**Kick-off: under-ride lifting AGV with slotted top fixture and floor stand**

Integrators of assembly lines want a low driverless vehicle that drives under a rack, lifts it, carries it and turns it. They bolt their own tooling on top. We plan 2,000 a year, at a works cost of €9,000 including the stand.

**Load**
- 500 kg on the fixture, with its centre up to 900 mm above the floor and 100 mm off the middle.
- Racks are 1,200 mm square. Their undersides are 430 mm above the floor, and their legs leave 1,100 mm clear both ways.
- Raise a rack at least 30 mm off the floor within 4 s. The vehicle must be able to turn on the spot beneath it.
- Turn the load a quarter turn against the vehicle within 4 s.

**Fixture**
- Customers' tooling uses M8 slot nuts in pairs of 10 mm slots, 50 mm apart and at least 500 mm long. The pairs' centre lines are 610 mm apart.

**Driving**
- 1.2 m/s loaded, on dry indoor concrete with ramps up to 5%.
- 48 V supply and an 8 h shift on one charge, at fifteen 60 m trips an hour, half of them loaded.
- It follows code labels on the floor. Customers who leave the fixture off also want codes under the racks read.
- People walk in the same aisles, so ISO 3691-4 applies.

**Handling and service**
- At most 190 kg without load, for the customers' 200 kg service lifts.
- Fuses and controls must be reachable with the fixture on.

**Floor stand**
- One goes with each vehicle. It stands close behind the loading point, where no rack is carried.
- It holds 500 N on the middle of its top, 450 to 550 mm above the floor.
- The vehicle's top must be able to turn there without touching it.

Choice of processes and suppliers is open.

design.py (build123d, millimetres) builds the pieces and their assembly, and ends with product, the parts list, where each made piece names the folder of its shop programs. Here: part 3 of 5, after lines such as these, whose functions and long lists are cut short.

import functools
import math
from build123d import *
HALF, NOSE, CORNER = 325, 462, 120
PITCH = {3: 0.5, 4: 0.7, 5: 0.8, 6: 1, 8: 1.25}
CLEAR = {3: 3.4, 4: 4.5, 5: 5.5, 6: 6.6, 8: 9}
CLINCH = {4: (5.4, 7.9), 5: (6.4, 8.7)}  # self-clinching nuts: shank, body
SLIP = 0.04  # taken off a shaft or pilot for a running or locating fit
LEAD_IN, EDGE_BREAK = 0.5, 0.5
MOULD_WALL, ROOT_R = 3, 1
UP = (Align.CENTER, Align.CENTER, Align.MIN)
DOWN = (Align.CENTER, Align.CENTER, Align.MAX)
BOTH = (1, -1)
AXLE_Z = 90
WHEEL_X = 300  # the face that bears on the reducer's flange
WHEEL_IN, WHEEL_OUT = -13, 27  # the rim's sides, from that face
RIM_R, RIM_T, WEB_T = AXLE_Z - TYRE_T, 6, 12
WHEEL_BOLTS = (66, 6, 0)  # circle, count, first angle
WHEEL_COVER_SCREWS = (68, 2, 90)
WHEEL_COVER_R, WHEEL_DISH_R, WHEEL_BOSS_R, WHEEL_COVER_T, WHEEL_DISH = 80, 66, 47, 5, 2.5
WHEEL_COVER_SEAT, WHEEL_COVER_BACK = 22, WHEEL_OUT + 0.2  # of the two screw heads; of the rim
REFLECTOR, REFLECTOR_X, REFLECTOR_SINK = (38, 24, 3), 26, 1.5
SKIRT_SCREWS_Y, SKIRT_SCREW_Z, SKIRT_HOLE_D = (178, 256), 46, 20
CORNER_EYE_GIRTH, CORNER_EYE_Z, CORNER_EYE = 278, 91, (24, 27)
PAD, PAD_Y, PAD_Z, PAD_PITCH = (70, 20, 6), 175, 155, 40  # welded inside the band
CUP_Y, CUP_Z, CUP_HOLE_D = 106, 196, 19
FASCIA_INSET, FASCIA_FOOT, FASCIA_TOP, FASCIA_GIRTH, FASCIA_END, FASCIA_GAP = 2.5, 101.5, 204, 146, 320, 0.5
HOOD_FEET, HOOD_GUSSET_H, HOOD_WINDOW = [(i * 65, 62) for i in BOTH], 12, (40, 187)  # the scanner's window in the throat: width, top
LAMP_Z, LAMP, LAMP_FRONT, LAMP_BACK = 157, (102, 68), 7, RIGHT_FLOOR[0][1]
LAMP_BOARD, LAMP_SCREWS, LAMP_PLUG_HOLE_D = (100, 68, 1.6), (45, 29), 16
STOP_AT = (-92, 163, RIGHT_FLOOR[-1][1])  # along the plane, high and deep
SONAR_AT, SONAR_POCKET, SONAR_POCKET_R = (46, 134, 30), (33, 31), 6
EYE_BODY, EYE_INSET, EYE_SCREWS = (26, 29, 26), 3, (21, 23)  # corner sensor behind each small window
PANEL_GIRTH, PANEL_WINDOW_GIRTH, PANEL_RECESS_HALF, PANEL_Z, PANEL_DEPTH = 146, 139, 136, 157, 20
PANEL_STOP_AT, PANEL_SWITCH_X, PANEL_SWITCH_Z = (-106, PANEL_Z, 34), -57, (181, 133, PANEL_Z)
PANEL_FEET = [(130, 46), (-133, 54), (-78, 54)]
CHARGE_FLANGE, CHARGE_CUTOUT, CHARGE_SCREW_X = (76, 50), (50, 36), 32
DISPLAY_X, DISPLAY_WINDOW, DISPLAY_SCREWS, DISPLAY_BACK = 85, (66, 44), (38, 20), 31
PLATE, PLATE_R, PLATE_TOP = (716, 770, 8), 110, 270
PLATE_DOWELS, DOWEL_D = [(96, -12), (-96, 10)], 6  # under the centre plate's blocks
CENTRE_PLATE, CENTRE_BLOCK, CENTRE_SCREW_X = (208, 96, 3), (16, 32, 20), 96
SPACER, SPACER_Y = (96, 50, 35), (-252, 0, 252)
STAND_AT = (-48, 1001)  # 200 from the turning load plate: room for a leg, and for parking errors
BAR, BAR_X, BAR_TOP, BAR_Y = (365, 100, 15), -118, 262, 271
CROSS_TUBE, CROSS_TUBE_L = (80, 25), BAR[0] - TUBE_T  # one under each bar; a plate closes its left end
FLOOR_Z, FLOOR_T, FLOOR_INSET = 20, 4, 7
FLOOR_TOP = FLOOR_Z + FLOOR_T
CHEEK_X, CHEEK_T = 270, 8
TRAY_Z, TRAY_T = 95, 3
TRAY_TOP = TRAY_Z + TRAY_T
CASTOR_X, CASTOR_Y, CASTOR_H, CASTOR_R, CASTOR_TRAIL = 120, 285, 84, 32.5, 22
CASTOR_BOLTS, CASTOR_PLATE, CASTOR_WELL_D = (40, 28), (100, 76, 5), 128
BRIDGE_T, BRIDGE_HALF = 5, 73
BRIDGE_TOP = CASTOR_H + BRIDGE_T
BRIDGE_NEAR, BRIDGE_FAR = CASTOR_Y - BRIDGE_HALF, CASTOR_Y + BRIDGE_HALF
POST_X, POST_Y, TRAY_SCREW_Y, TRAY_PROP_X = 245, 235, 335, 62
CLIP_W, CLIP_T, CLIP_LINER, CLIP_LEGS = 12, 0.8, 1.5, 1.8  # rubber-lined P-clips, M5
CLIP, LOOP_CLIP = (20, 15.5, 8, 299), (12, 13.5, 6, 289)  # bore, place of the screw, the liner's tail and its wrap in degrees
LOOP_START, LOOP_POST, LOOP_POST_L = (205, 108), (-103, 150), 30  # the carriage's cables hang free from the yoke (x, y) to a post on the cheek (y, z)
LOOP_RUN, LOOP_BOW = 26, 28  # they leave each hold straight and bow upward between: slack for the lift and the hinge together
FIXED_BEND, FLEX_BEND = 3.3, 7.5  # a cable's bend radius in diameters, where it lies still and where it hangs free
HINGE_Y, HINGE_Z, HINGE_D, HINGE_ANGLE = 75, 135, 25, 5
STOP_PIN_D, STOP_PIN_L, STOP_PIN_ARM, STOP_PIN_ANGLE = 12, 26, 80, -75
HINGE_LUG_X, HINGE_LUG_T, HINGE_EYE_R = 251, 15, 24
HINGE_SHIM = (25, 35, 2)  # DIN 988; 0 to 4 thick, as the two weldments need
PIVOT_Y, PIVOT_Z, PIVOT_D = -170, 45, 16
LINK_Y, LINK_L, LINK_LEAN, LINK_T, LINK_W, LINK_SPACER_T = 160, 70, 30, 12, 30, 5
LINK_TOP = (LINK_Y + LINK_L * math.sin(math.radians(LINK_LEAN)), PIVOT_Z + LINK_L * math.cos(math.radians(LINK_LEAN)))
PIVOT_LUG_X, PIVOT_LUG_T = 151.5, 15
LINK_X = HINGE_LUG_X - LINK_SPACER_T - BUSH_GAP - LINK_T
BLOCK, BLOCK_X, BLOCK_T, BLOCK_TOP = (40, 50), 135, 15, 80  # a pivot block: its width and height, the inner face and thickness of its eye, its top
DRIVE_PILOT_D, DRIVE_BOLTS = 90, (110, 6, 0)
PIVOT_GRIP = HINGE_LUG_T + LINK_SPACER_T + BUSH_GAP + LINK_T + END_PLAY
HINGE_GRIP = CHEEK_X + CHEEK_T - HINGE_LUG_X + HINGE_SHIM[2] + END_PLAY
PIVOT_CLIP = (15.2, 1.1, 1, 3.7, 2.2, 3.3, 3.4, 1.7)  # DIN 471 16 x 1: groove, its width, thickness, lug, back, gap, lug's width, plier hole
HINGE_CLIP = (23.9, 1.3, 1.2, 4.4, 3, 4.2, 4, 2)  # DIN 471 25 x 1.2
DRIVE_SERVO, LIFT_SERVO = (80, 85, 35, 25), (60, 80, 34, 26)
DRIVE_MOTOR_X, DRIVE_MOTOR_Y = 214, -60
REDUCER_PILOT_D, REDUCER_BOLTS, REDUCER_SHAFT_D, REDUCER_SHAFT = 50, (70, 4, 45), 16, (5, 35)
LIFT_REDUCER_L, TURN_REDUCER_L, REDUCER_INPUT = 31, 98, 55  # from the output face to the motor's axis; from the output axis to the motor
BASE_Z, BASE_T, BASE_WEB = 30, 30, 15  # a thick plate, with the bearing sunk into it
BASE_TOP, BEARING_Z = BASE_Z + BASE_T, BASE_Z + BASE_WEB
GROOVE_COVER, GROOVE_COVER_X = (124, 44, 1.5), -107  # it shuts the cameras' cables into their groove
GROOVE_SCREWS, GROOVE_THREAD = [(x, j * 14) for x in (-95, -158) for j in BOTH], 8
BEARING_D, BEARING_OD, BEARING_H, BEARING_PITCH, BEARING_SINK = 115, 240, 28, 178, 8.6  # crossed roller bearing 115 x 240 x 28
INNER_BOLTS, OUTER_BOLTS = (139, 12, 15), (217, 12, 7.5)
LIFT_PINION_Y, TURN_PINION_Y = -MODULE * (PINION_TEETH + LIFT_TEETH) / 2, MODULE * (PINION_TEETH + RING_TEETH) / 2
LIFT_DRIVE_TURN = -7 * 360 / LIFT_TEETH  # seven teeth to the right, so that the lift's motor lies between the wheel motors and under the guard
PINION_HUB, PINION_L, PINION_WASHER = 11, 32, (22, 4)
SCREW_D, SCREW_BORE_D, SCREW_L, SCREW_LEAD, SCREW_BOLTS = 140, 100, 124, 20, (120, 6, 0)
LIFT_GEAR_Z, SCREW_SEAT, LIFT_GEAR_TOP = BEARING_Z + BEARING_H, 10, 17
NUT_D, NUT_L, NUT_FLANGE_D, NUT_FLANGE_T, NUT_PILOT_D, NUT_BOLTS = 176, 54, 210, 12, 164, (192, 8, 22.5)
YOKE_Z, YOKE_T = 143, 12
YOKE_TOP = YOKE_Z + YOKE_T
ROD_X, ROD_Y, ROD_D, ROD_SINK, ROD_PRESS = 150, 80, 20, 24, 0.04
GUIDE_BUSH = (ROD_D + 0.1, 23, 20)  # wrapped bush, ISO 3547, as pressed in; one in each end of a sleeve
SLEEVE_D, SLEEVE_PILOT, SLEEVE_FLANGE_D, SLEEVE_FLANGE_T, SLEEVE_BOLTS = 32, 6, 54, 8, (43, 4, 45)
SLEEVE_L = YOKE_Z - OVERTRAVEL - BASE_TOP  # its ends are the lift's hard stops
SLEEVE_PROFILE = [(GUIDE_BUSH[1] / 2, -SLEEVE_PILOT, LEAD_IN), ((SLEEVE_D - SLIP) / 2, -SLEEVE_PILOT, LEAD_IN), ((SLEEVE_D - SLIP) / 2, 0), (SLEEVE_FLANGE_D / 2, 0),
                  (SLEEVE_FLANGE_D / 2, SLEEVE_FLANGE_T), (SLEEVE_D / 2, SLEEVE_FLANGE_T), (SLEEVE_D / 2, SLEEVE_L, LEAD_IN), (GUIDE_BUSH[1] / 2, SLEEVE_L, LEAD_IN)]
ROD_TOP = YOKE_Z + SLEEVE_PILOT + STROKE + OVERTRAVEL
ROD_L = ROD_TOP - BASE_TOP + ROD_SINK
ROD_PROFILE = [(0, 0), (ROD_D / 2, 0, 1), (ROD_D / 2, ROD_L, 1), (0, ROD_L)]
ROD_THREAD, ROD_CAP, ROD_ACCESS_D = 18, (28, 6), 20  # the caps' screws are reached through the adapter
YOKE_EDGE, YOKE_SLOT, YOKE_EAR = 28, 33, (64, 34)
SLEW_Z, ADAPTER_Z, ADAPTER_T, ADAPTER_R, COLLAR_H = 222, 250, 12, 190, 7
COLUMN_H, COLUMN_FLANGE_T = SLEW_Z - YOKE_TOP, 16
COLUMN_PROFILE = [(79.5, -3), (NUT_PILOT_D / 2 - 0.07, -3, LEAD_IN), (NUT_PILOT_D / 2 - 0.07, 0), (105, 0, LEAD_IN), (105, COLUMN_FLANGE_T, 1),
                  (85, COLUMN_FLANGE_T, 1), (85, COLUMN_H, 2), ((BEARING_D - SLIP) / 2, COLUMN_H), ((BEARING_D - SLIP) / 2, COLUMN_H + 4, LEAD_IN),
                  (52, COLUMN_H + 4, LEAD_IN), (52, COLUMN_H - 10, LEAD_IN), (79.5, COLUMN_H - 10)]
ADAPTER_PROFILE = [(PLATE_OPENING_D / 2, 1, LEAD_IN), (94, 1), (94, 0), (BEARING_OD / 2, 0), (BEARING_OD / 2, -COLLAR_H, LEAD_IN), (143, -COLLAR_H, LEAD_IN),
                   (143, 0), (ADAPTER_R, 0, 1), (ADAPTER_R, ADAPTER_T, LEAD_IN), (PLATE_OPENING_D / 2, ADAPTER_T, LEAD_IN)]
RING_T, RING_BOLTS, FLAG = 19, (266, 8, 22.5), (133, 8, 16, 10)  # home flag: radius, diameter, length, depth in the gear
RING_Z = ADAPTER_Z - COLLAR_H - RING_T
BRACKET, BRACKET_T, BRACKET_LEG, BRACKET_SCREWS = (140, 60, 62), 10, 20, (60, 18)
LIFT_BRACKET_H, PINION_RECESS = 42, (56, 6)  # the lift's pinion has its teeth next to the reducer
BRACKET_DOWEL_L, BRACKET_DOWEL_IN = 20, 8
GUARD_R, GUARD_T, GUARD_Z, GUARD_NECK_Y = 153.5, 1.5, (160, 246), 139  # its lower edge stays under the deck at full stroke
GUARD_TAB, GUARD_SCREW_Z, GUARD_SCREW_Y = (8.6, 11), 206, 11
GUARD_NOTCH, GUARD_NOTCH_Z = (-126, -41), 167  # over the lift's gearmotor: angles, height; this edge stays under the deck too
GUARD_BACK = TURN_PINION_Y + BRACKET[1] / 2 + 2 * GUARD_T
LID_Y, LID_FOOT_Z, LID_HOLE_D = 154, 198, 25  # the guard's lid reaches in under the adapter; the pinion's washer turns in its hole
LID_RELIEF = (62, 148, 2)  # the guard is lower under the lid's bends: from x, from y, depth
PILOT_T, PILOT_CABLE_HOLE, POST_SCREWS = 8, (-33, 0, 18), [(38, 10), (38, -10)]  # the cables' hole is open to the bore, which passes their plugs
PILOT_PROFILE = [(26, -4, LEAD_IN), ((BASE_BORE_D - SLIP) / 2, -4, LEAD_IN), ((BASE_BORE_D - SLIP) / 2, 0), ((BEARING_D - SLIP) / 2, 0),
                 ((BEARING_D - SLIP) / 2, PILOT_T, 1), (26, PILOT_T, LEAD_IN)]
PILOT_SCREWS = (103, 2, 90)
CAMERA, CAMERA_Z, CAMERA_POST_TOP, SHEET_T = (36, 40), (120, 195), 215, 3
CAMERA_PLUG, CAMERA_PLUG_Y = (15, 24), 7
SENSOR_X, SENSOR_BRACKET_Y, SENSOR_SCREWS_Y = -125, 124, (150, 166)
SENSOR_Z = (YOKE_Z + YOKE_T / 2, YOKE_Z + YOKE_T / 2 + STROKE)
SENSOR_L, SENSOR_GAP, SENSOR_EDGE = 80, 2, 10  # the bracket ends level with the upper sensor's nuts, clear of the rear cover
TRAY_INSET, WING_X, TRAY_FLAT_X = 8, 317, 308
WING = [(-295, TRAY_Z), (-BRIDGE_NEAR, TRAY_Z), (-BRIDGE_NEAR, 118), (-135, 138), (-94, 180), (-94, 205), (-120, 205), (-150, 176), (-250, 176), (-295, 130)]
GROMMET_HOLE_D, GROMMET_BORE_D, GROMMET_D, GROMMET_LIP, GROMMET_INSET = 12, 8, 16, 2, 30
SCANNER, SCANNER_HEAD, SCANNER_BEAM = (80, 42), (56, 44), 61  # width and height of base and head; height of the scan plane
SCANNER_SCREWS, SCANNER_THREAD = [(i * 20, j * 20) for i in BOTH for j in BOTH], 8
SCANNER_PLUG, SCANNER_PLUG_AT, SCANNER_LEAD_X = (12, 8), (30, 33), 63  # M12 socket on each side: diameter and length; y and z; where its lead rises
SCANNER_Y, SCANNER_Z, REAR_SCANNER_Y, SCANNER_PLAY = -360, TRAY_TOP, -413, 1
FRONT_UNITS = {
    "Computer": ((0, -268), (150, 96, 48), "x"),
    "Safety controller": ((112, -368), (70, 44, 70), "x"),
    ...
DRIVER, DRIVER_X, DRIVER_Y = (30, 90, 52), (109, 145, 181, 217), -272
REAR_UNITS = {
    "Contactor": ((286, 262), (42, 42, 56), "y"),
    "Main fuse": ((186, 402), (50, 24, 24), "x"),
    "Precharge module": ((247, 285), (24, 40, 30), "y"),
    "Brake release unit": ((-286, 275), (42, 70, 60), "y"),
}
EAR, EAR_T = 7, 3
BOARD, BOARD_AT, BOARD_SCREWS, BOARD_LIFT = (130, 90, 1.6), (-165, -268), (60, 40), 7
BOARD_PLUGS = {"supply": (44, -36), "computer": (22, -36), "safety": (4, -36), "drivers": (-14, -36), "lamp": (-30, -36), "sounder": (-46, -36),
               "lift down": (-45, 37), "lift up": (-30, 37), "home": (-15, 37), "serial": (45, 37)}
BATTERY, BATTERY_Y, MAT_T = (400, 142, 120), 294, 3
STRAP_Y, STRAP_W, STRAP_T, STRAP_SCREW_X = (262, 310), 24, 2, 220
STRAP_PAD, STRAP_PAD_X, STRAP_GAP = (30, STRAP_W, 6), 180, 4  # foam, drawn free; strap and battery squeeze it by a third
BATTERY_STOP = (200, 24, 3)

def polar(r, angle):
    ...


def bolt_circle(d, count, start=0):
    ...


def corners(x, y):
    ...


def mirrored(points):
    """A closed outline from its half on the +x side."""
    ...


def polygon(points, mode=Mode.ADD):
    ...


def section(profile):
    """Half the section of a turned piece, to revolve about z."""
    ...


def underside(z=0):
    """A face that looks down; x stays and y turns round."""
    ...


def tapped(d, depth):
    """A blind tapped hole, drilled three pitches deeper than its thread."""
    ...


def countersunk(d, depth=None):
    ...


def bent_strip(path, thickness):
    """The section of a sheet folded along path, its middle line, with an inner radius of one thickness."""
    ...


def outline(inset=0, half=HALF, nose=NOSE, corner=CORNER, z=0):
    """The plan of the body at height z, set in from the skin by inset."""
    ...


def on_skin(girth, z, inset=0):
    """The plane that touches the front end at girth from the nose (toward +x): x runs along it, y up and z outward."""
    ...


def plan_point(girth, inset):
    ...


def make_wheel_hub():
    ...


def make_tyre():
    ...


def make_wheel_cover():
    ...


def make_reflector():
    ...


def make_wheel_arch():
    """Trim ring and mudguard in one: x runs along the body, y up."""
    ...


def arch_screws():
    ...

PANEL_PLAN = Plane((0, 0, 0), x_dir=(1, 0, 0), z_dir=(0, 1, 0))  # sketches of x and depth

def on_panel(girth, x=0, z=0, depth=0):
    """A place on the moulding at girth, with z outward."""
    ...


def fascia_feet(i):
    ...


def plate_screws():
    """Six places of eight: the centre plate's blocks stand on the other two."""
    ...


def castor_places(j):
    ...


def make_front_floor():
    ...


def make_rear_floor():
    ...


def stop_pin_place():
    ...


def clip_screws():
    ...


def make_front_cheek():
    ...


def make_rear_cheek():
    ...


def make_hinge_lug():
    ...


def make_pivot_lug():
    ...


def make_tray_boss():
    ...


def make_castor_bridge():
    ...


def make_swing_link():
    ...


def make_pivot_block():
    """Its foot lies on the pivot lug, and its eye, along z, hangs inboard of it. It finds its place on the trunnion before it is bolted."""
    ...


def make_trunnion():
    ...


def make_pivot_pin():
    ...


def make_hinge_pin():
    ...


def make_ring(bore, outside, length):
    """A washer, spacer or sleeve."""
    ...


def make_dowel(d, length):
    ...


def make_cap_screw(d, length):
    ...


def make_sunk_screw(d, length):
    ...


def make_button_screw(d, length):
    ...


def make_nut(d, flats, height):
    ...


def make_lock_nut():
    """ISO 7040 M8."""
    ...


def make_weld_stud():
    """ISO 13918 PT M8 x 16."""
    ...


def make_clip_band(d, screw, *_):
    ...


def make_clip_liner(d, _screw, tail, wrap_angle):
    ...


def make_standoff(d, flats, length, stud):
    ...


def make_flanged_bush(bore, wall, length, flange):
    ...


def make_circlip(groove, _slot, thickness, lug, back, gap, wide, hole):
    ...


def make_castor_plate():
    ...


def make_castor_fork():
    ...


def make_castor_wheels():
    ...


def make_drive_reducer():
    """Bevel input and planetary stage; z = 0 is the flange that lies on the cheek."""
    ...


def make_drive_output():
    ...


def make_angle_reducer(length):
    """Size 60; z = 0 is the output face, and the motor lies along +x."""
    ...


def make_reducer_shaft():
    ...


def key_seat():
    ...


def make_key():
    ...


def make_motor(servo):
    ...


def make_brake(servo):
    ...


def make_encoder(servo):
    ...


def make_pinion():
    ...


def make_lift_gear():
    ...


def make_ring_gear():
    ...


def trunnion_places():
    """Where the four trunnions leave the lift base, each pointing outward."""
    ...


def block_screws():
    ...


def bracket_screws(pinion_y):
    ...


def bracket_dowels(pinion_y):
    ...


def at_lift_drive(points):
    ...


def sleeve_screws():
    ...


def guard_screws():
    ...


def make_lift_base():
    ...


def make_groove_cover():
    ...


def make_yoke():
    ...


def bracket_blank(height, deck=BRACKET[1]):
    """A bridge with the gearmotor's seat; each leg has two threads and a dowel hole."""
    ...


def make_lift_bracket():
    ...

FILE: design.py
def make_motor_bracket():
    with BuildPart() as bracket:
        add(bracket_blank(BRACKET[2]))
        with Locations(*bolt_circle(*REDUCER_BOLTS)):
            Hole(CLEAR[5] / 2)
        with Locations(*[Plane((i * BRACKET[0] / 2, j * GUARD_SCREW_Y, GUARD_SCREW_Z - YOKE_TOP), z_dir=(i, 0, 0)) for i, j in corners(1, 1)]):
            tapped(4, 10)
    return bracket.part


def make_gear_guard():
    """A skirt round column, ring gear and pinion; it is screwed to the motor bracket, and two tabs in the yoke centre it."""
    r, side, back = (v + GUARD_T / 2 for v in (GUARD_R, BRACKET[0] / 2, GUARD_BACK - GUARD_T))
    x, y = polar(r, math.degrees(math.atan2(GUARD_NECK_Y, side) - math.acos(r / math.hypot(GUARD_NECK_Y, side))))
    with BuildPart() as guard:
        with BuildSketch(Plane.XY.offset(GUARD_Z[0] - GUARD_TAB[1])):
            with BuildLine():
                ThreePointArc((x, y), (0, -r), (-x, y))
                for i in BOTH:
                    FilletPolyline((i * x, y), (i * side, GUARD_NECK_Y), (i * side, back), (i, back), radius=1.5 * GUARD_T)
            trace(line_width=GUARD_T)
        extrude(amount=GUARD_Z[1] - GUARD_Z[0] + GUARD_TAB[1])
        with GridLocations(0, 2 * r + GUARD_TAB[0], 1, 2):
            Box(3 * r, 2 * r, GUARD_Z[0], align=UP, mode=Mode.SUBTRACT)
        with BuildSketch():
            polygon([(0, 0), *[polar(2 * r, angle) for angle in GUARD_NOTCH]])
        extrude(amount=GUARD_NOTCH_Z, mode=Mode.SUBTRACT)
        with Locations((0, LID_RELIEF[1], GUARD_Z[1])), GridLocations(2 * side, 0, 2, 1):
            Box(2 * (side - LID_RELIEF[0]), r, LID_RELIEF[2], align=(Align.CENTER, Align.MIN, Align.MAX), mode=Mode.SUBTRACT)
        with Locations(Plane.YZ), Locations(*guard_screws()):
            Hole(CLEAR[4] / 2)
    return guard.part


def make_guard_lid():
    """It lies on the guard's back wall, over the pinion, and shares the guard's four screws."""
    side = BRACKET[0] / 2 + 1.5 * GUARD_T
    with BuildPart() as lid:
        strip = bent_strip(mirrored([(side, LID_FOOT_Z), (side, GUARD_Z[1] + GUARD_T / 2)]), GUARD_T)
        extrude(Pos(0, LID_Y) * strip, GUARD_BACK - LID_Y, dir=(0, 1, 0))
        with Locations((0, TURN_PINION_Y, GUARD_Z[1])):
            Hole(LID_HOLE_D / 2)
        with Locations(Plane.YZ), Locations(*guard_screws()):
            Hole(CLEAR[4] / 2)
    return lid.part


def make_column():
    with BuildPart() as column:
        revolve(section(COLUMN_PROFILE), Axis.Z)
        with Locations(*bolt_circle(*NUT_BOLTS)):
            Hole(4)  # M8
        with Locations(underside(COLUMN_H - 10)), Locations(*bolt_circle(*INNER_BOLTS)):
            countersunk(8, 11)
    return column.part


def make_plate_adapter():
    with BuildPart() as adapter:
        revolve(section(ADAPTER_PROFILE), Axis.Z)
        for d, places in ((8, bolt_circle(*OUTER_BOLTS) + plate_screws()), (6, bolt_circle(*RING_BOLTS)), (DOWEL_D, PLATE_DOWELS),
                          (ROD_ACCESS_D, corners(ROD_X, ROD_Y))):
            with Locations(*places):
                Hole(d / 2)
    return adapter.part


def make_guide_rod():
    with BuildPart() as rod:
        revolve(section(ROD_PROFILE), Axis.Z)
        with Locations(underside(), Plane.XY.offset(ROD_L)):
            tapped(8, ROD_THREAD)
    return rod.part


def make_guide_sleeve():
    with BuildPart() as sleeve:
        revolve(section(SLEEVE_PROFILE), Axis.Z)
        with Locations(*bolt_circle(*SLEEVE_BOLTS)):
            Hole(CLEAR[5] / 2)
    return sleeve.part


def end_washer(screw, d, thickness):
    with BuildPart() as washer:
        Cylinder(d / 2, thickness, align=UP)
        with Locations((0, 0, thickness)):
            countersunk(screw)
    return washer.part


def make_rod_cap():
    return end_washer(8, *ROD_CAP)


def make_pinion_washer():
    return end_washer(5, *PINION_WASHER)


def make_link_spacer():
    return make_ring(PIVOT_D + 0.5, 28, LINK_SPACER_T)


def make_pilot_disc():
    with BuildPart() as disc:
        revolve(section(PILOT_PROFILE), Axis.Z)
        for d, places in ((CLEAR[4], bolt_circle(*PILOT_SCREWS)), (4, POST_SCREWS), (PILOT_CABLE_HOLE[2], [PILOT_CABLE_HOLE[:2]])):
            with Locations(*places):
                Hole(d / 2)
    return disc.part


def angle_bracket(x, foot_end, height, width, foot_holes, holes):
    """An upright with its outer face at x and a foot toward +x; holes are (x, y, d) in the foot and (y, z, d) in the upright."""
    with BuildPart() as bracket:
        extrude(bent_strip([(foot_end, SHEET_T / 2), (x + SHEET_T / 2, SHEET_T / 2), (x + SHEET_T / 2, height)], SHEET_T), width / 2, both=True)
        for plane, some in ((Plane.XY, foot_holes), (Plane.YZ, holes)):
            for u, v, d in some:
                with Locations(plane), Locations((u, v)):
                    Hole(d / 2)
    return bracket.part


def camera_screws():
    return [(j * 10, z) for z in CAMERA_Z for j in BOTH]


def make_camera_post():
    foot = BEARING_Z + PILOT_T
    return angle_bracket(CAMERA[0] / 2, 46, CAMERA_POST_TOP - foot, CAMERA[0], [(*p, CLEAR[4]) for p in POST_SCREWS], [(y, z - foot, CLEAR[3]) for y, z in camera_screws()])


def make_sensor_bracket():
    return angle_bracket(SENSOR_BRACKET_Y, SENSOR_SCREWS_Y[1] + 9, SENSOR_Z[1] + SENSOR_EDGE - BASE_TOP, 28,
                         [(y, 0, CLEAR[5]) for y in SENSOR_SCREWS_Y], [(0, z - BASE_TOP, 12.4) for z in SENSOR_Z])


def make_bearing_outer_ring():
    p, h, c = BEARING_PITCH / 2 + 0.25, 7.9, BEARING_H / 2
    with BuildPart() as ring:
        revolve(section([(p, 0), (BEARING_OD / 2, 0, 1.4), (BEARING_OD / 2, BEARING_H, 1.4), (p, BEARING_H), (p, c + h), (p + h, c), (p, c - h)]), Axis.Z)
        with Locations(underside()), Locations(*[(x, -y) for x, y in bolt_circle(*OUTER_BOLTS)]):
            CounterBoreHole(CLEAR[8] / 2, 7, BEARING_SINK)
    return ring.part


def make_bearing_inner_ring():
    p, h, c = BEARING_PITCH / 2, 7.9, BEARING_H / 2
    with BuildPart() as ring:
        revolve(section([(BEARING_D / 2, 0, 1.4), (p - 0.25, 0), (p - 0.25, c - h), (p, c - h), (p + h, c), (p, c + h), (p - 0.25, c + h),
                         (p - 0.25, BEARING_H), (BEARING_D / 2, BEARING_H, 1.4)]), Axis.Z)
        with Locations(*bolt_circle(*INNER_BOLTS)):
            Hole(4)
    return ring.part


def make_ball_screw():
    with BuildPart() as screw:
        revolve(section([(SCREW_BORE_D / 2, 0), (SCREW_D / 2, 0, 0.3), (SCREW_D / 2, SCREW_L, 1), (SCREW_BORE_D / 2, SCREW_L, 1)]), Axis.Z)
        with Locations(*bolt_circle(*SCREW_BOLTS)):
            Hole(4, 20)
    return screw.part


def make_ball_nut():
    pilot = (NUT_PILOT_D - SLIP) / 2
    with BuildPart() as nut:
        revolve(section([(SCREW_D / 2 + 0.1, -NUT_L), (NUT_D / 2, -NUT_L, 1), (NUT_D / 2, -NUT_FLANGE_T), (NUT_FLANGE_D / 2, -NUT_FLANGE_T, 1),
                         (NUT_FLANGE_D / 2, 0), (pilot, 0), (pilot, 4, LEAD_IN), (SCREW_D / 2 + 0.1, 4)]), Axis.Z)
        with Locations(*bolt_circle(*NUT_BOLTS)):
            Hole(CLEAR[8] / 2)
    return nut.part


def make_camera():
    """A code reader with a ring light; it looks along +z."""
    w, h = CAMERA
    with BuildPart() as camera:
        Box(w, w, h)
        fillet(camera.edges().filter_by(Axis.Z), 3)
        revolve(section([(0, h / 2), (16, h / 2), (16, h / 2 + 4), (9, h / 2 + 4), (9, h / 2 + 12), (7, h / 2 + 12), (7, h / 2 + 10), (0, h / 2 + 10)]), Axis.Z)
        with Locations(Plane.YZ.offset(w / 2)), GridLocations(20, 0, 2, 1):
            Hole(1.5, 7)
        with Locations(Plane((-w / 2, CAMERA_PLUG_Y, 0), z_dir=(-1, 0, 0))):  # M12 socket with its angled plug
            Cylinder(CAMERA_PLUG[0] / 2, CAMERA_PLUG[1], align=UP)
    return camera.part


def make_proximity_sensor():
    """M12 x 1; its face lies on z = 0."""
    with BuildPart() as sensor:
        Cylinder(6, SENSOR_L - 6, align=DOWN)
        Cylinder(4, SENSOR_L, align=DOWN)
    return sensor.part


# ---------------------------------------------------------------- trays and electrics


def ears(middle, size, along):
    reach = size["xy".index(along)] / 2 + EAR
    return [(middle[0] + i * reach * (along == "x"), middle[1] + i * reach * (along == "y")) for i in BOTH]


def front_unit_screws():
    return [p for unit in [*FRONT_UNITS.values(), *[((x, DRIVER_Y), DRIVER, "y") for x in DRIVER_X]] for p in ears(*unit)]


def rear_unit_screws():
    return [p for unit in REAR_UNITS.values() for p in ears(*unit)]


def foot_screws(girth, feet):
    return [tuple(on_panel(girth, x, 0, depth).position)[:2] for x, depth in feet]


def face_screws():
    return [p for i in BOTH for p in foot_screws(i * FASCIA_GIRTH, fascia_feet(i))] + foot_screws(0, HOOD_FEET)


def eye_screws():
    return [p for i in BOTH for p in foot_screws(i * CORNER_EYE_GIRTH, [(j * EYE_SCREWS[0], EYE_SCREWS[1]) for j in BOTH])]


def turned_round(points):
    return [(-x, -y) for x, y in points]


def panel_screws():
    return turned_round(foot_screws(0, PANEL_FEET))


def scanner_screws(y):
    return [(u, y + v) for u, v in SCANNER_SCREWS]


def grommet_places():
    """For the leads of the rear ribbon switch and the rear scanner."""
    return [plan_point(CORNER_EYE_GIRTH, GROMMET_INSET), (SCANNER_LEAD_X, REAR_SCANNER_Y + SCANNER_PLUG_AT[0])]


def strap_screws():
    return [(i * STRAP_SCREW_X, y) for y in STRAP_Y for i in BOTH]

def tray_screws():
    return [(i * x, -TRAY_SCREW_Y) for x in (POST_X, TRAY_PROP_X) for i in BOTH] + [(i * POST_X, TRAY_SCREW_Y) for i in BOTH]


def post_places():
    return [(i * POST_X, -j * POST_Y) for j in BOTH for i in BOTH]


@functools.cache
def tray_blank():
    """A deck with a wing folded up on each side, which carries the band and the cover."""
    middle = WING_X - TRAY_T / 2
    with BuildPart() as tray:
        extrude(bent_strip(mirrored([(middle, 210), (middle, TRAY_Z + TRAY_T / 2)]), TRAY_T), NOSE, both=True)
        with BuildSketch(Plane.YZ):
            polygon(WING)
            with Locations((-CUP_Y, CUP_Z)):
                Circle(CLINCH[5][0] / 2, mode=Mode.SUBTRACT)
            with Locations((-PAD_Y, PAD_Z)), GridLocations(PAD_PITCH, 0, 2, 1):
                SlotCenterToCenter(4, CLEAR[5], mode=Mode.SUBTRACT)  # to set the band against the fascia
        extrude(amount=HALF, both=True, mode=Mode.INTERSECT)
        with BuildSketch(Plane.XY.offset(TRAY_Z)):
            add(outline(TRAY_INSET))
            with Locations((0, -BRIDGE_NEAR)):
                Rectangle(2 * TRAY_FLAT_X, NOSE, align=DOWN[1:], mode=Mode.INTERSECT)
        extrude(amount=TRAY_T)
        with Locations(*[(i * POST_X, -y) for i in BOTH for y in (POST_Y, TRAY_SCREW_Y)]):
            Hole(CLEAR[6] / 2)
    return tray.part


def make_front_tray():
    with BuildPart() as tray:
        add(tray_blank())
        with Locations(*[on_skin(i * CORNER_EYE_GIRTH, TRAY_Z) for i in BOTH]):  # for the corner sensors and their leads
            Box(EYE_BODY[0] + 2, 20, 110, mode=Mode.SUBTRACT)
        with Locations(*scanner_screws(SCANNER_Y)):
            Hole(CLEAR[4] / 2)
        with Locations(*front_unit_screws(), *face_screws(), *eye_screws()):
            Hole(CLINCH[4][0] / 2)
        with Locations(*tray_screws()[2:4]):
            Hole(CLEAR[6] / 2)
        with Locations(BOARD_AT), Locations(*corners(*BOARD_SCREWS)):
            Hole(2.1)  # self-clinching standoffs, M3
    return tray.part


def make_rear_tray():
    with BuildPart() as tray:
        add(tray_blank())
        with BuildSketch():
            RectangleRounded(BATTERY[0] + 8, BATTERY_Y + BATTERY[1] / 2 + 1, 10, align=DOWN[1:])
            with Locations(*grommet_places()):
                Circle(GROMMET_HOLE_D / 2)
            with Locations((0, REAR_SCANNER_Y)):
                Circle(SCANNER_HEAD[0] / 2 + SCANNER_PLAY)
        extrude(amount=TRAY_TOP, mode=Mode.SUBTRACT)
        with Locations(*turned_round(rear_unit_screws() + panel_screws())):
            Hole(CLINCH[4][0] / 2)
        with Locations(*turned_round(strap_screws())):
            Hole(CLINCH[5][0] / 2)
    return tray.part


def make_grommet():
    with BuildPart() as grommet:
        with Locations((0, 0, GROMMET_LIP / 2), (0, 0, -TRAY_T - GROMMET_LIP / 2)):
            Cylinder(GROMMET_D / 2, GROMMET_LIP)
        fillet(grommet.edges(), 0.4 * GROMMET_LIP)
        Cylinder(GROMMET_HOLE_D / 2, TRAY_T, align=DOWN)
        Hole(GROMMET_BORE_D / 2)
        fillet(grommet.edges(Select.LAST).filter_by(GeomType.CIRCLE), 0.2 * GROMMET_LIP)
    return grommet.part


def make_battery_strap():
    side, top = (BATTERY[0] + STRAP_T) / 2 + 0.5, BRIDGE_TOP + MAT_T + BATTERY[2] + STRAP_GAP - TRAY_TOP + STRAP_T / 2
    with BuildPart() as strap:
        extrude(bent_strip(mirrored([(STRAP_SCREW_X + 10, STRAP_T / 2), (side, STRAP_T / 2), (side, top)]), STRAP_T), STRAP_W / 2, both=True)
        with GridLocations(2 * STRAP_SCREW_X, 0, 2, 1):
            Hole(CLEAR[5] / 2 + 0.25)
    return strap.part


def make_strap_pad():
    with BuildPart() as pad:
        Box(*STRAP_PAD, align=UP)
    return pad.part


def make_battery_stop():
    with BuildPart() as stop:
        with BuildSketch():
            RectangleRounded(*BATTERY_STOP[:2], 5)
        extrude(amount=BATTERY_STOP[2])
    return stop.part


def make_battery_mat():
    with BuildPart() as mat:
        with BuildSketch():
            RectangleRounded(BATTERY[0] - 10, 2 * (BRIDGE_HALF - 3 * BRIDGE_T), 5)
        extrude(amount=MAT_T)
    return mat.part


def make_battery():
    with BuildPart() as battery:
        Box(*BATTERY, align=UP)
        fillet(battery.edges(), 4)
        with Locations(*[(x, BATTERY[1] / 2, 78) for x in (170, 0, -170)]):  # sockets: power, charge, CAN
            Box(24, 24, 20)
    return battery.part


def unit_case(size, along):
    """A case with a mounting ear at each end."""
    with BuildPart() as case:
        with BuildSketch():
            RectangleRounded(*size[:2], 3)
        extrude(amount=size[2])
        with BuildSketch():
            SlotCenterToCenter(size["xy".index(along)] + 2 * EAR, 12, rotation=90 * (along == "y"))
            with Locations(*ears((0, 0), size, along)):
                Circle(CLEAR[4] / 2, mode=Mode.SUBTRACT)
        extrude(amount=EAR_T)
    return case.part


def sockets(places, z, size=(14, 12)):
    """Keyed sockets with their plugs, on top of a case."""
    with Locations(*[(x, y, z) for x, y in places]):
        Box(*size, 8, align=UP)


def make_computer():
    _, size, along = FRONT_UNITS["Computer"]
    with BuildPart() as computer:
        add(unit_case(size, along))
        with Locations((0, 0, size[2])), GridLocations(8, 0, 17, 1):
            Box(4, 52, 16, mode=Mode.SUBTRACT)
        sockets([(x, j * 38) for x in range(-60, 61, 20) for j in BOTH], size[2])
    return computer.part


def scanner_plan(play=0):
    """The scanner's base: round toward -y, where it looks, and square behind."""
    r = SCANNER[0] / 2 + play
    with BuildSketch() as plan:
        Circle(r)
        Rectangle(2 * r, r, align=UP[1:])
        fillet(plan.vertices().group_by(Axis.Y)[-1], 3)
    return plan.sketch


def make_scanner():
    r, top = SCANNER_HEAD[0] / 2, SCANNER[1] + SCANNER_HEAD[1]
    with BuildPart() as scanner:
        extrude(scanner_plan(), SCANNER[1])
        revolve(section([(0, SCANNER[1]), (r, SCANNER[1]), (r - 4, top - 5), (r - 3, top - 5), (r - 3, top, 2), (0, top)]), Axis.Z)
        with Locations(Plane.YZ), Locations(SCANNER_PLUG_AT):
            Cylinder(SCANNER_PLUG[0] / 2, SCANNER[0] + 2 * SCANNER_PLUG[1])
        with Locations(*from_below(SCANNER_SCREWS, 0)):
            Hole(2, SCANNER_THREAD)  # M4
    return scanner.part


def make_safety_controller():
    _, size, along = FRONT_UNITS["Safety controller"]
    with BuildPart() as controller:
        add(unit_case(size, along))
        sockets([(0, 12), (0, 0), (0, -12)], size[2], (62, 10))
    return controller.part


def make_converter():
    _, size, along = FRONT_UNITS["Converter"]
    with BuildPart() as converter:
        add(unit_case(size, along))
        with Locations((0, 0, size[2])), GridLocations(7, 0, 7, 1):
            Box(3.5, size[1], 12, mode=Mode.SUBTRACT)
        sockets([(35, 0), (-35, 0)], size[2])
    return converter.part


def make_fuse_block():
    _, size, along = FRONT_UNITS["Fuse block"]
    with BuildPart() as block:
        add(unit_case(size, along))
        sockets([(0, y) for y in range(-25, 26, 10)], size[2], (14, 9))
    return block.part


def make_sounder():
    _, size, along = FRONT_UNITS["Sounder"]
    with BuildPart() as sounder:
        add(unit_case(size, along))
        with Locations((0, 0, size[2])):
            Cone(4, 14, 5, align=DOWN, mode=Mode.SUBTRACT)
    return sounder.part


def make_servo_driver():
    with BuildPart() as driver:
        add(unit_case(DRIVER, "y"))
        with Locations((DRIVER[0] / 2, 0, EAR_T)), GridLocations(0, 8, 1, 10):
            Box(10, 4, DRIVER[2], align=UP, mode=Mode.SUBTRACT)
        sockets([(0, y) for y in (-33, -11, 11, 33)], DRIVER[2])
    return driver.part


def make_switching_unit(name):
    """The contactor, the precharge module or the brake release unit."""
    _, size, along = REAR_UNITS[name]
    with BuildPart() as unit:
        add(unit_case(size, along))
        sockets([(0, 12), (0, -12)], size[2])
    return unit.part


def make_main_fuse():
    _, size, along = REAR_UNITS["Main fuse"]
    with BuildPart() as holder:
        add(unit_case(size, along))
        sockets([(16, 0), (0, 0), (-16, 0)], size[2])
    return holder.part


def bare_board(size, screws):
    with BuildPart() as board:
        with BuildSketch():
            Rectangle(*size[:2])
            with Locations(*corners(*screws)):
                Circle(1.6, mode=Mode.SUBTRACT)
        extrude(amount=size[2])
    return board.part


def make_power_board():
    return bare_board(BOARD, BOARD_SCREWS)


def make_lamp_board():
    return bare_board(LAMP_BOARD, LAMP_SCREWS)


def make_stop_body():
    """22 mm emergency stop; the panel's face lies on z = 0."""
    with BuildPart() as body:
        revolve(section([(0, -13), (11, -13), (11, 0), (14.75, 0), (14.75, 9, 1), (9.15, 9), (9.15, 3), (0, 3)]), Axis.Z)
    return body.part


def make_stop_head():
    with BuildPart() as head:
        with BuildSketch(Plane.XZ) as half:  # a domed mushroom on its stem
            with BuildLine():
                Polyline((0, 29), (0, 8), (9, 8), (9, 17), (17.5, 17), (17.5, 23))
                RadiusArc((0, 29), (17.5, 23), 29)
            make_face()
            fillet(half.vertices().sort_by_distance((17.5, 23))[0], 5)
        revolve(axis=Axis.Z)
    return head.part


def make_stop_contacts():
    with BuildPart() as contacts:
        with Locations((0, 0, -13)):
            Box(29.5, 29.5, 6, align=DOWN)
            with GridLocations(10, 0, 2, 1):
                Box(9.7, 38, 34, align=DOWN)
    return contacts.part


def make_panel_switch(key):
    """16 mm push button, or key switch."""
    with BuildPart() as switch:
        revolve(section([(0, -32), (8, -32), (8, 0), (10, 0), (10, 3, 1), (6.5, 3), (6.5, 5, LEAD_IN), (0, 5)]), Axis.Z)
        if key:
            with Locations((0, 0, 5)):
                Box(2, 8, 10, mode=Mode.SUBTRACT)
    return switch.part


def make_sonar():
    with BuildPart() as sonar:
        revolve(section([(0, -36), (9, -36), (9, 0), (11.5, 0), (11.5, 4, 1), (7, 4), (7, 9, LEAD_IN), (4.5, 9), (4.5, 6), (0, 6)]), Axis.Z)
    return sonar.part


def make_corner_sensor():
    """It hangs in the tray's notch by two ears."""
    with BuildPart() as sensor:
        Box(*EYE_BODY, align=DOWN)
        with BuildSketch(PANEL_PLAN.offset(TRAY_TOP - CORNER_EYE_Z)), Locations((0, EYE_SCREWS[1] - EYE_INSET)):
            SlotCenterToCenter(2 * EYE_SCREWS[0], 10)
            with GridLocations(2 * EYE_SCREWS[0], 0, 2, 1):
                Circle(CLEAR[4] / 2, mode=Mode.SUBTRACT)
        extrude(amount=EAR_T)
    return sensor.part


def make_charge_socket():
    with BuildPart() as socket:
        with BuildSketch():
            RectangleRounded(*CHARGE_FLANGE, 4)
            with GridLocations(2 * CHARGE_SCREW_X, 0, 2, 1):
                Circle(1.6, mode=Mode.SUBTRACT)
        extrude(amount=3)
        Box(CHARGE_CUTOUT[0] - 1, CHARGE_CUTOUT[1] - 1, 24, align=DOWN)
        with GridLocations(30, 0, 2, 1):  # two power contacts and two pilot contacts
            Hole(5, 15)
        with GridLocations(0, 14, 1, 2):
            Hole(2.5, 10)
    return socket.part


def make_display():
    with BuildPart() as display:
        Box(DISPLAY_WINDOW[0] + 18, DISPLAY_WINDOW[1] + 6, 2, align=DOWN)
        Box(DISPLAY_WINDOW[0] - 1, DISPLAY_WINDOW[1] - 1, 18)
        with Locations(*corners(*DISPLAY_SCREWS)):
            Hole(1.6)
    return display.part


# ---------------------------------------------------------------- placing, naming and wiring


def at(x, y, z, way=(0, 0, 1), x_dir=None):
    return Plane((x, y, z), x_dir=x_dir, z_dir=way).location


def from_above(places, z):
    return [Pos(x, y, z) for x, y in places]


def from_below(places, z):
    return [at(x, y, z, (0, 0, -1)) for x, y in places]


def across(x, places, way=1):
    """Places (y, z) on the left side and then on the right, pointing outward, or inward with way -1."""
    return [at(i * x, y, z, (i * way, 0, 0)) for i in BOTH for y, z in places]


def standing(x, thickness, y=0, z=0):
    """An upright plate on the left side and on the right, with its inner face at x."""
    return [at(face, y, z, (1, 0, 0), (0, 1, 0)) for face in (x, -x - thickness)]


def each(places, piece):
    return [place * piece for place in places]


def copies(name, last, first=1):
    return [f"{name}-{k}" for k in range(first, last + 1)]


def made(name, material, finish, **more):
    return {name: {"folder": name.lower().replace(" ", "_"), "material": material, "finish": finish, **more}}


def bought(name, what, finish=None, grams=None, material=None, **more):
    given = {"finish": finish, "grams": grams, "material": material}
    return {name: {"bought": what, **{k: v for k, v in given.items() if v}, **more}}


def female(d, places, start, end):
    return [{"male": False, "d": d, "pitch": PITCH[d], "from": [x, y, start], "to": [x, y, end]} for x, y in places]


def thread(male, d, pitch, start, end):
    return [{"male": male, "d": d, "pitch": pitch, "from": [0, 0, start], "to": [0, 0, end]}]


def put(names, way=None, travel=60, **more):
    return {"put": [names] if isinstance(names, str) else names, **({"from": list(way), "travel": travel} if way else {}), **more}


def group(name, *steps):
    return {"group": name, "steps": list(steps)}


def lead(d, finish, *stretches, free=()):
    """A cable along straight runs with round bends; a stretch is a body and the corners that go with it. The corners in free have wider bends."""
    stops = [(body, Vector(p)) for body, *points in stretches for p in points]
    ways = [(b[1] - a[1]).normalized() for a, b in zip(stops, stops[1:])]
    through = [(*stops[0], ways[0])]
    for (body, corner), before, after in zip(stops[1:], ways, ways[1:]):
        reach = (FLEX_BEND if corner in free else FIXED_BEND) * d * math.tan(math.radians(before.get_angle(after)) / 2)
        through += [(body, corner - before * reach, before), (body, corner + after * reach, after)]
    through.append((*stops[-1], ways[-1]))
    return {"d": d, "finish": finish, "through": [[body, [round(v, 2) for v in p], [round(v, 4) for v in way]] for body, p, way in through]}


def twin(d, finish, *stretches):
    """Two cores side by side, the second one black."""
    stops = [(body, Vector(p)) for body, *points in stretches for p in points]
    apart = [Vector(1, 1, 1) * (0.36 * d)] * len(stops)
    for end, inward in ((0, 1), (-1, -2)):  # both cores end on the terminal's face
        way = (stops[inward][1] - stops[end][1]).normalized()
        apart[end] = apart[end] - way * apart[end].dot(way)
    return [lead(d, colour, *[(body, p + shift * i) for (body, p), shift in zip(stops, apart)]) for i, colour in zip(BOTH, (finish, "black plastic"))]


def slack_bow(start, end):
    """The corners of a cable's free length, forward from the carriage to its clip on the frame."""
    return start - (0, LOOP_RUN, 0), (start + end) / 2 + (0, 0, LOOP_BOW), end + (0, LOOP_RUN, 0)


def rise(x, y, z, high):
    return (x, y, z), (x, y, high)


def drop(x, y, z, high):
    return (x, y, high), (x, y, z)


def socket_on(unit, x=0, y=0):
    middle, size, _ = (FRONT_UNITS | REAR_UNITS)[unit]
    return middle[0] + x, middle[1] + y, TRAY_TOP + size[2] + 8


def driver_socket(k, y):
    return DRIVER_X[k], DRIVER_Y + y, TRAY_TOP + DRIVER[2] + 8


def board_plug(name):
    return BOARD_AT[0] + BOARD_PLUGS[name][0], BOARD_AT[1] + BOARD_PLUGS[name][1], TRAY_TOP + BOARD_LIFT + BOARD[2]


def spots(place, *points):
    return [(place * Pos(*p)).position for p in points]


if __name__ == "__main__":
    turned = Rot(0, 0, 180)
    ends = (Pos(), turned)
    wheels = [end * at(WHEEL_X, 0, AXLE_Z, (1, 0, 0), (0, 1, 0)) for end in ends]
    drives = [at(i * CHEEK_X, 0, AXLE_Z, (i, 0, 0), (0, -1, 0)) for i in BOTH]
    drive_motors = [at(i * DRIVE_MOTOR_X, DRIVE_MOTOR_Y, AXLE_Z, (0, -1, 0), (1, 0, 0)) for i in BOTH]
    castors = castor_places(-1) + castor_places(1)
    studs = [(x + u, y + v) for x, y in castors for u, v in corners(*CASTOR_BOLTS)]
    clips = [at(i * CHEEK_X, y, z + CLIP[1], (-i, 0, 0), (0, 0, -1)) for i in BOTH for y, z in clip_screws()]
    loop_clips = [at(*LOOP_START, YOKE_Z, (0, 0, -1), (-1, 0, 0)), at(CHEEK_X - LOOP_POST_L, LOOP_POST[0], LOOP_POST[1] + LOOP_CLIP[1], (-1, 0, 0), (0, 0, -1))]
    lift_bracket = Rot(0, 0, LIFT_DRIVE_TURN) * Pos(0, LIFT_PINION_Y, BASE_TOP)
    lift_drive = at(*spots(lift_bracket, (0, 0, LIFT_BRACKET_H))[0], (0, 0, -1), (1, 0, 0))
    turn_drive = Pos(0, TURN_PINION_Y, YOKE_TOP + BRACKET[2] - BRACKET_T)
    shafts = [lift_drive * Rot(0, 0, 90 - LIFT_DRIVE_TURN), turn_drive * Rot(0, 0, 90)]
    pinions = [shafts[0] * Pos(0, 0, REDUCER_SHAFT[0] + PINION_L) * Rot(180, 0, 0), shafts[1] * Pos(0, 0, REDUCER_SHAFT[0])]
    sleeves = from_below(corners(ROD_X, ROD_Y), YOKE_Z)
    small_motors = [at(*spots(drive, (REDUCER_INPUT, 0, -length))[0], (1, 0, 0), side)
                    for drive, length, side in ((lift_drive, LIFT_REDUCER_L, (0, 0, 1)), (turn_drive, TURN_REDUCER_L, (0, 1, 0)))]
    lift_gear = Pos(0, 0, LIFT_GEAR_Z) * Rot(0, 0, -90)
    links = [place * Rot(0, 0, -LINK_LEAN) * Pos(0, LINK_L / 2) for place in standing(LINK_X, LINK_T, LINK_Y, PIVOT_Z)]
    scanners = [Pos(0, SCANNER_Y, SCANNER_Z), turned * Pos(0, REAR_SCANNER_Y, FLOOR_TOP)]
    hinge_pins = across(CHEEK_X + CHEEK_T, [(HINGE_Y, HINGE_Z)], -1)
    pivot_pins = across(HINGE_LUG_X + HINGE_LUG_T, [LINK_TOP], -1)
    pivot_bushes = across(BLOCK_X, [(PIVOT_Y, PIVOT_Z)], -1) + across(LINK_X, [(LINK_Y, PIVOT_Z)], -1) + across(LINK_X + LINK_T, [LINK_TOP])
    flag_z = RING_Z + FLAG[3] - FLAG[2]
    sensors = [at(SENSOR_X, ROD_Y + YOKE_EDGE + SENSOR_GAP, z, (0, -1, 0)) for z in SENSOR_Z] + [Pos(-FLAG[0], 0, flag_z - SENSOR_GAP)]
    sensor_nuts = [at(SENSOR_X, SENSOR_BRACKET_Y + SHEET_T * (j > 0), z, (0, j, 0)) for j in BOTH for z in SENSOR_Z] + [Pos(-FLAG[0], 0, YOKE_TOP)]
    skirt_screws = [(-y, SKIRT_SCREW_Z) for y in SKIRT_SCREWS_Y]
    cups = [(j * CUP_Y, CUP_Z) for j in (-1, 1)]
    stops = [on_panel(-FASCIA_GIRTH, *STOP_AT), turned * on_panel(0, *PANEL_STOP_AT)]
    switches = [turned * on_panel(0, PANEL_SWITCH_X, z, PANEL_DEPTH) for z in PANEL_SWITCH_Z]
    eyes = [on_skin(i * CORNER_EYE_GIRTH, CORNER_EYE_Z, EYE_INSET).location for i in BOTH]
    sonar = on_panel(FASCIA_GIRTH, *SONAR_AT)
    lamp = on_panel(-FASCIA_GIRTH, 0, LAMP_Z, LAMP_BACK)
    charge = turned * on_panel(0, 0, PANEL_Z, PANEL_DEPTH)
    display = turned * on_panel(0, DISPLAY_X, PANEL_Z, DISPLAY_BACK)
    stand = Pos(*STAND_AT)
    board_screws = [(BOARD_AT[0] + x, BOARD_AT[1] + y) for x, y in corners(*BOARD_SCREWS)]
    plate_z, rail_z, tube_z = PLATE_TOP - PLATE[2], PLATE_TOP + SPACER[2], BAR_TOP - BAR[2] - CROSS_TUBE[1] / 2
    centre_screws = [(i * CENTRE_SCREW_X, 0) for i in BOTH]
    over = Rot(180, 0, 0)
    aft = dict(way=(0, 1, 0), x_dir=(1, 0, 0))

    assembly = Compound(children=[
        Pos(0, 0, FLOOR_Z) * make_front_floor(),  # Front floor-1
        Pos(0, 0, FLOOR_Z) * make_rear_floor(),  # Rear floor-1
        *each([Pos(0, -j * CASTOR_Y) * Rot(0, 0, 90) for j in BOTH], make_castor_bridge()),  # Castor bridge
        *each(standing(CHEEK_X, CHEEK_T), make_front_cheek()),  # Front cheek
        *each(standing(CHEEK_X, CHEEK_T), make_rear_cheek()),  # Rear cheek
        *each(standing(HINGE_LUG_X, HINGE_LUG_T), make_hinge_lug()),  # Hinge lug
        *each(standing(PIVOT_LUG_X, PIVOT_LUG_T), make_pivot_lug()),  # Pivot lug
        *each(across(HINGE_LUG_X + HINGE_LUG_T, [(HINGE_Y, HINGE_Z)]), make_flanged_bush(HINGE_D, 1.5, 16.5, 35)),  # Hinge bush
        *each(across(CHEEK_X, [(HINGE_Y, HINGE_Z)], -1), make_ring(*HINGE_SHIM)),  # Hinge shim
        *each(hinge_pins, make_hinge_pin()),  # Hinge pin
        *each([pin * Pos(0, 0, HINGE_GRIP) for pin in hinge_pins], make_circlip(*HINGE_CLIP)),  # Hinge circlip
        *each(across(HINGE_LUG_X + 0.5, [stop_pin_place()]), make_dowel(STOP_PIN_D, STOP_PIN_L)),  # Stop pin
        *each(from_above(castors, 0), make_castor_plate()),  # Castor plate
        *each(from_above(castors, 0), make_castor_fork()),  # Castor fork
        *each([at(x, y + CASTOR_TRAIL, CASTOR_R, (1, 0, 0)) for x, y in castors], make_castor_wheels()),  # Castor wheels
        *each(from_below(studs, CASTOR_H), make_weld_stud()),  # Castor stud
        *each(from_below(studs, CASTOR_H - CASTOR_PLATE[2]), make_lock_nut()),  # Castor nut
        *each(clips, make_clip_band(*CLIP)),  # Cable clip
        *each(clips, make_clip_liner(*CLIP)),  # Cable clip liner
        *each(across(CHEEK_X - CLIP_LEGS, clip_screws(), -1), make_button_screw(5, 8)),  # Clip screw
        at(CHEEK_X, *LOOP_POST, (-1, 0, 0)) * make_standoff(5, 8, LOOP_POST_L, 8),  # Loop post-1
        *each(loop_clips, make_clip_band(*LOOP_CLIP)),  # Loop clip
        *each(loop_clips, make_clip_liner(*LOOP_CLIP)),  # Loop clip liner
        *each([clip * Pos(LOOP_CLIP[1], 0, CLIP_LEGS) for clip in loop_clips], make_button_screw(5, 10)),  # Loop clip screw
        *each(drives, make_drive_reducer()),  # Drive reducer
        *each(drives, make_drive_output()),  # Drive output
        *each(drive_motors, make_motor(DRIVE_SERVO)),  # Drive motor
        *each([m * Pos(0, 0, DRIVE_SERVO[1]) for m in drive_motors], make_brake(DRIVE_SERVO)),  # Drive brake
        *each([m * Pos(0, 0, sum(DRIVE_SERVO[1:3])) for m in drive_motors], make_encoder(DRIVE_SERVO)),  # Drive encoder
        *each([d * Pos(x, y, CHEEK_T) for d in drives for x, y in bolt_circle(*DRIVE_BOLTS)], make_cap_screw(8, 20)),  # Drive bolt
        *each(wheels, make_wheel_hub()),  # Wheel hub
        *each(wheels, make_tyre()),  # Tyre
        *each([w * Pos(x, y, WEB_T) for w in wheels for x, y in bolt_circle(*WHEEL_BOLTS)], make_cap_screw(8, 20)),  # Wheel bolt
        *each(wheels, make_wheel_cover()),  # Wheel cover
        *each([w * Pos(x, y, WHEEL_COVER_SEAT) for w in wheels for x, y in bolt_circle(*WHEEL_COVER_SCREWS)], make_cap_screw(4, 20)),  # Wheel cover screw
        *each([w * Pos(REFLECTOR_X, 0, WHEEL_OUT + WHEEL_COVER_T - REFLECTOR_SINK) for w in wheels], make_reflector()),  # Reflector
        *each([w * Pos(0, 0, CHEEK_X + CHEEK_T - WHEEL_X) for w in wheels], make_wheel_arch()),  # Wheel arch
        *each(across(CHEEK_X + CHEEK_T + MOULD_WALL, [(y, AXLE_Z + z) for y, z in arch_screws()]), make_button_screw(4, 10)),  # Arch screw

        Pos(0, 0, BASE_Z) * make_lift_base(),  # Lift base-1
        *each(trunnion_places(), make_trunnion()),  # Trunnion
        *each([at(i * BLOCK_X, PIVOT_Y, PIVOT_Z, (i, 0, 0), (0, i, 0)) for i in BOTH], make_pivot_block()),  # Pivot block
        *each(from_above(block_screws(), BLOCK_TOP), make_cap_screw(8, 35)),  # Block bolt
        *each(links, make_swing_link()),  # Swing link
        *each(standing(HINGE_LUG_X - LINK_SPACER_T, LINK_SPACER_T, *LINK_TOP), make_link_spacer()),  # Link spacer
        *each(pivot_bushes, make_flanged_bush(PIVOT_D, 1, 12, 24)),  # Pivot bush
        *each(pivot_pins, make_pivot_pin()),  # Pivot pin
        *each([pin * Pos(0, 0, PIVOT_GRIP) for pin in pivot_pins], make_circlip(*PIVOT_CLIP)),  # Pivot circlip
        Pos(0, 0, BEARING_Z) * make_pilot_disc(),  # Pilot disc-1
        *each(from_above(bolt_circle(*PILOT_SCREWS), BEARING_Z + PILOT_T), make_cap_screw(4, 20)),  # Pilot screw
        Pos(0, 0, BEARING_Z + PILOT_T) * make_camera_post(),  # Camera post-1
        *each(from_above(POST_SCREWS, BEARING_Z + PILOT_T + SHEET_T), make_cap_screw(4, 12)),  # Camera post screw
        *each([Pos(0, 0, CAMERA_Z[0]) * over, Pos(0, 0, CAMERA_Z[1])], make_camera()),  # Camera
        *each([at(CAMERA[0] / 2 + SHEET_T, y, z, (1, 0, 0)) for y, z in camera_screws()], make_cap_screw(3, 8)),  # Camera screw
        Pos(0, 0, BASE_Z - GROOVE_COVER[2]) * make_groove_cover(),  # Groove cover-1
        *each(from_below(GROOVE_SCREWS, BASE_Z - GROOVE_COVER[2]), make_button_screw(4, 8)),  # Groove cover screw
        *each([Pos(0, 0, BEARING_Z), Pos(0, 0, SLEW_Z)], make_bearing_inner_ring()),  # Bearing inner ring
        *each([Pos(0, 0, BEARING_Z), Pos(0, 0, SLEW_Z)], make_bearing_outer_ring()),  # Bearing outer ring
        *each(from_below(bolt_circle(*INNER_BOLTS), BASE_Z) + from_below(bolt_circle(*INNER_BOLTS), SLEW_Z - 10), make_sunk_screw(8, 30)),  # Inner ring screw
        *each([p for z in (BEARING_Z, SLEW_Z) for p in from_below(bolt_circle(*OUTER_BOLTS), z + BEARING_SINK)], make_cap_screw(8, 30)),  # Outer ring screw
        lift_gear * make_lift_gear(),  # Lift gear-1
        lift_gear * Pos(0, 0, SCREW_SEAT) * make_ball_screw(),  # Ball screw-1
        *each([lift_gear * p for p in from_below(bolt_circle(*SCREW_BOLTS), 1)], make_sunk_screw(8, 25)),  # Lift gear screw
        Pos(0, 0, YOKE_Z) * make_ball_nut(),  # Ball nut-1
        *each(from_below(bolt_circle(*NUT_BOLTS), YOKE_Z - NUT_FLANGE_T), make_cap_screw(8, 40)),  # Column bolt
        Pos(0, 0, YOKE_Z) * make_yoke(),  # Yoke-1
        *each(from_above(corners(ROD_X, ROD_Y), BASE_TOP - ROD_SINK), make_guide_rod()),  # Guide rod
        *each(from_below(corners(ROD_X, ROD_Y), BASE_Z), make_sunk_screw(8, 20)),  # Rod screw
        *each(from_above(corners(ROD_X, ROD_Y), ROD_TOP), make_rod_cap()),  # Rod cap
        *each(from_above(corners(ROD_X, ROD_Y), ROD_TOP + ROD_CAP[1]), make_sunk_screw(8, 20)),  # Rod cap screw
        *each(sleeves, make_guide_sleeve()),  # Guide sleeve
        *each([s * Pos(0, 0, z) for s in sleeves for z in (1 - SLEEVE_PILOT, SLEEVE_L - GUIDE_BUSH[2] - 1)], make_ring(*GUIDE_BUSH)),  # Guide bush
        *each(from_below(sleeve_screws(), YOKE_Z - SLEEVE_FLANGE_T), make_cap_screw(5, 16)),  # Sleeve screw
        Pos(0, 0, YOKE_TOP) * make_column(),  # Column-1
        lift_bracket * make_lift_bracket(),  # Lift bracket-1
        *each(from_below(at_lift_drive(bracket_screws(LIFT_PINION_Y)), BASE_Z), make_sunk_screw(8, 45)),  # Lift bracket screw
        Pos(0, TURN_PINION_Y, YOKE_TOP) * make_motor_bracket(),  # Motor bracket-1
        *each(from_below(bracket_screws(TURN_PINION_Y), YOKE_Z), make_sunk_screw(8, 30)),  # Bracket screw

        *each(from_below(at_lift_drive(bracket_dowels(LIFT_PINION_Y)), BASE_TOP + BRACKET_DOWEL_IN), make_dowel(DOWEL_D, BRACKET_DOWEL_L)),  # Lift bracket dowel
        *each(from_below(bracket_dowels(TURN_PINION_Y), YOKE_TOP + BRACKET_DOWEL_IN), make_dowel(DOWEL_D, BRACKET_DOWEL_L)),  # Bracket dowel
        lift_drive * make_angle_reducer(LIFT_REDUCER_L),  # Lift reducer-1
        turn_drive * make_angle_reducer(TURN_REDUCER_L),  # Turn reducer-1
        shafts[0] * make_reducer_shaft(),  # Lift shaft-1
        shafts[1] * make_reducer_shaft(),  # Turn shaft-1
        small_motors[0] * make_motor(LIFT_SERVO),  # Lift motor-1
        small_motors[1] * make_motor(LIFT_SERVO),  # Turn motor-1
        small_motors[0] * Pos(0, 0, LIFT_SERVO[1]) * make_brake(LIFT_SERVO),  # Lift brake-1
        small_motors[1] * Pos(0, 0, LIFT_SERVO[1]) * make_brake(LIFT_SERVO),  # Turn brake-1
        small_motors[0] * Pos(0, 0, sum(LIFT_SERVO[1:3])) * make_encoder(LIFT_SERVO),  # Lift encoder-1
        small_motors[1] * Pos(0, 0, sum(LIFT_SERVO[1:3])) * make_encoder(LIFT_SERVO),  # Turn encoder-1
        *each([lift_drive * Pos(x, y, BRACKET_T) for x, y in bolt_circle(*REDUCER_BOLTS)], make_sunk_screw(5, 20)),  # Lift reducer screw
        *each([turn_drive * Pos(x, y, BRACKET_T) for x, y in bolt_circle(*REDUCER_BOLTS)], make_cap_screw(5, 20)),  # Reducer screw
        *each([s * key_seat().location for s in shafts], make_key()),  # Key
        *each(pinions, make_pinion()),  # Pinion
        *each([s * Pos(0, 0, REDUCER_SHAFT[0] + PINION_L) for s in shafts], make_pinion_washer()),  # Pinion washer
        *each([s * Pos(0, 0, REDUCER_SHAFT[0] + PINION_L + PINION_WASHER[1]) for s in shafts], make_sunk_screw(5, 16)),  # Pinion screw
        Pos(0, 0, RING_Z) * Rot(0, 0, 90) * make_ring_gear(),  # Ring gear-1
        *each(from_below(bolt_circle(*RING_BOLTS), RING_Z), make_sunk_screw(6, 35)),  # Ring gear screw
        Pos(-FLAG[0], 0, flag_z) * make_dowel(*FLAG[1:3]),  # Home flag-1
        make_gear_guard(),  # Gear guard-1
        make_guard_lid(),  # Guard lid-1
        *each(across(BRACKET[0] / 2 + 2 * GUARD_T, guard_screws()), make_button_screw(4, 10)),  # Guard screw
        Pos(0, 0, ADAPTER_Z) * make_plate_adapter(),  # Plate adapter-1
        *each(from_above(PLATE_DOWELS, plate_z - 10), make_dowel(DOWEL_D, 16)),  # Plate dowel
        Pos(SENSOR_X, 0, BASE_TOP) * Rot(0, 0, 90) * make_sensor_bracket(),  # Sensor bracket-1
        *each(from_above([(SENSOR_X, y) for y in SENSOR_SCREWS_Y], BASE_TOP + SHEET_T), make_cap_screw(5, 12)),  # Sensor bracket screw
        *each(sensors, make_proximity_sensor()),  # Proximity sensor
        *each(sensor_nuts, make_nut(12, 17, 4)),  # Sensor nut

        make_front_tray(),  # Front tray-1
        turned * make_rear_tray(),  # Rear tray-1
        *each(from_above(post_places()[:2] + tray_screws() + post_places()[2:], BRIDGE_TOP), make_tray_boss()),  # Tray boss
        *each(from_above(tray_screws(), TRAY_TOP), make_button_screw(6, 10)),  # Tray screw
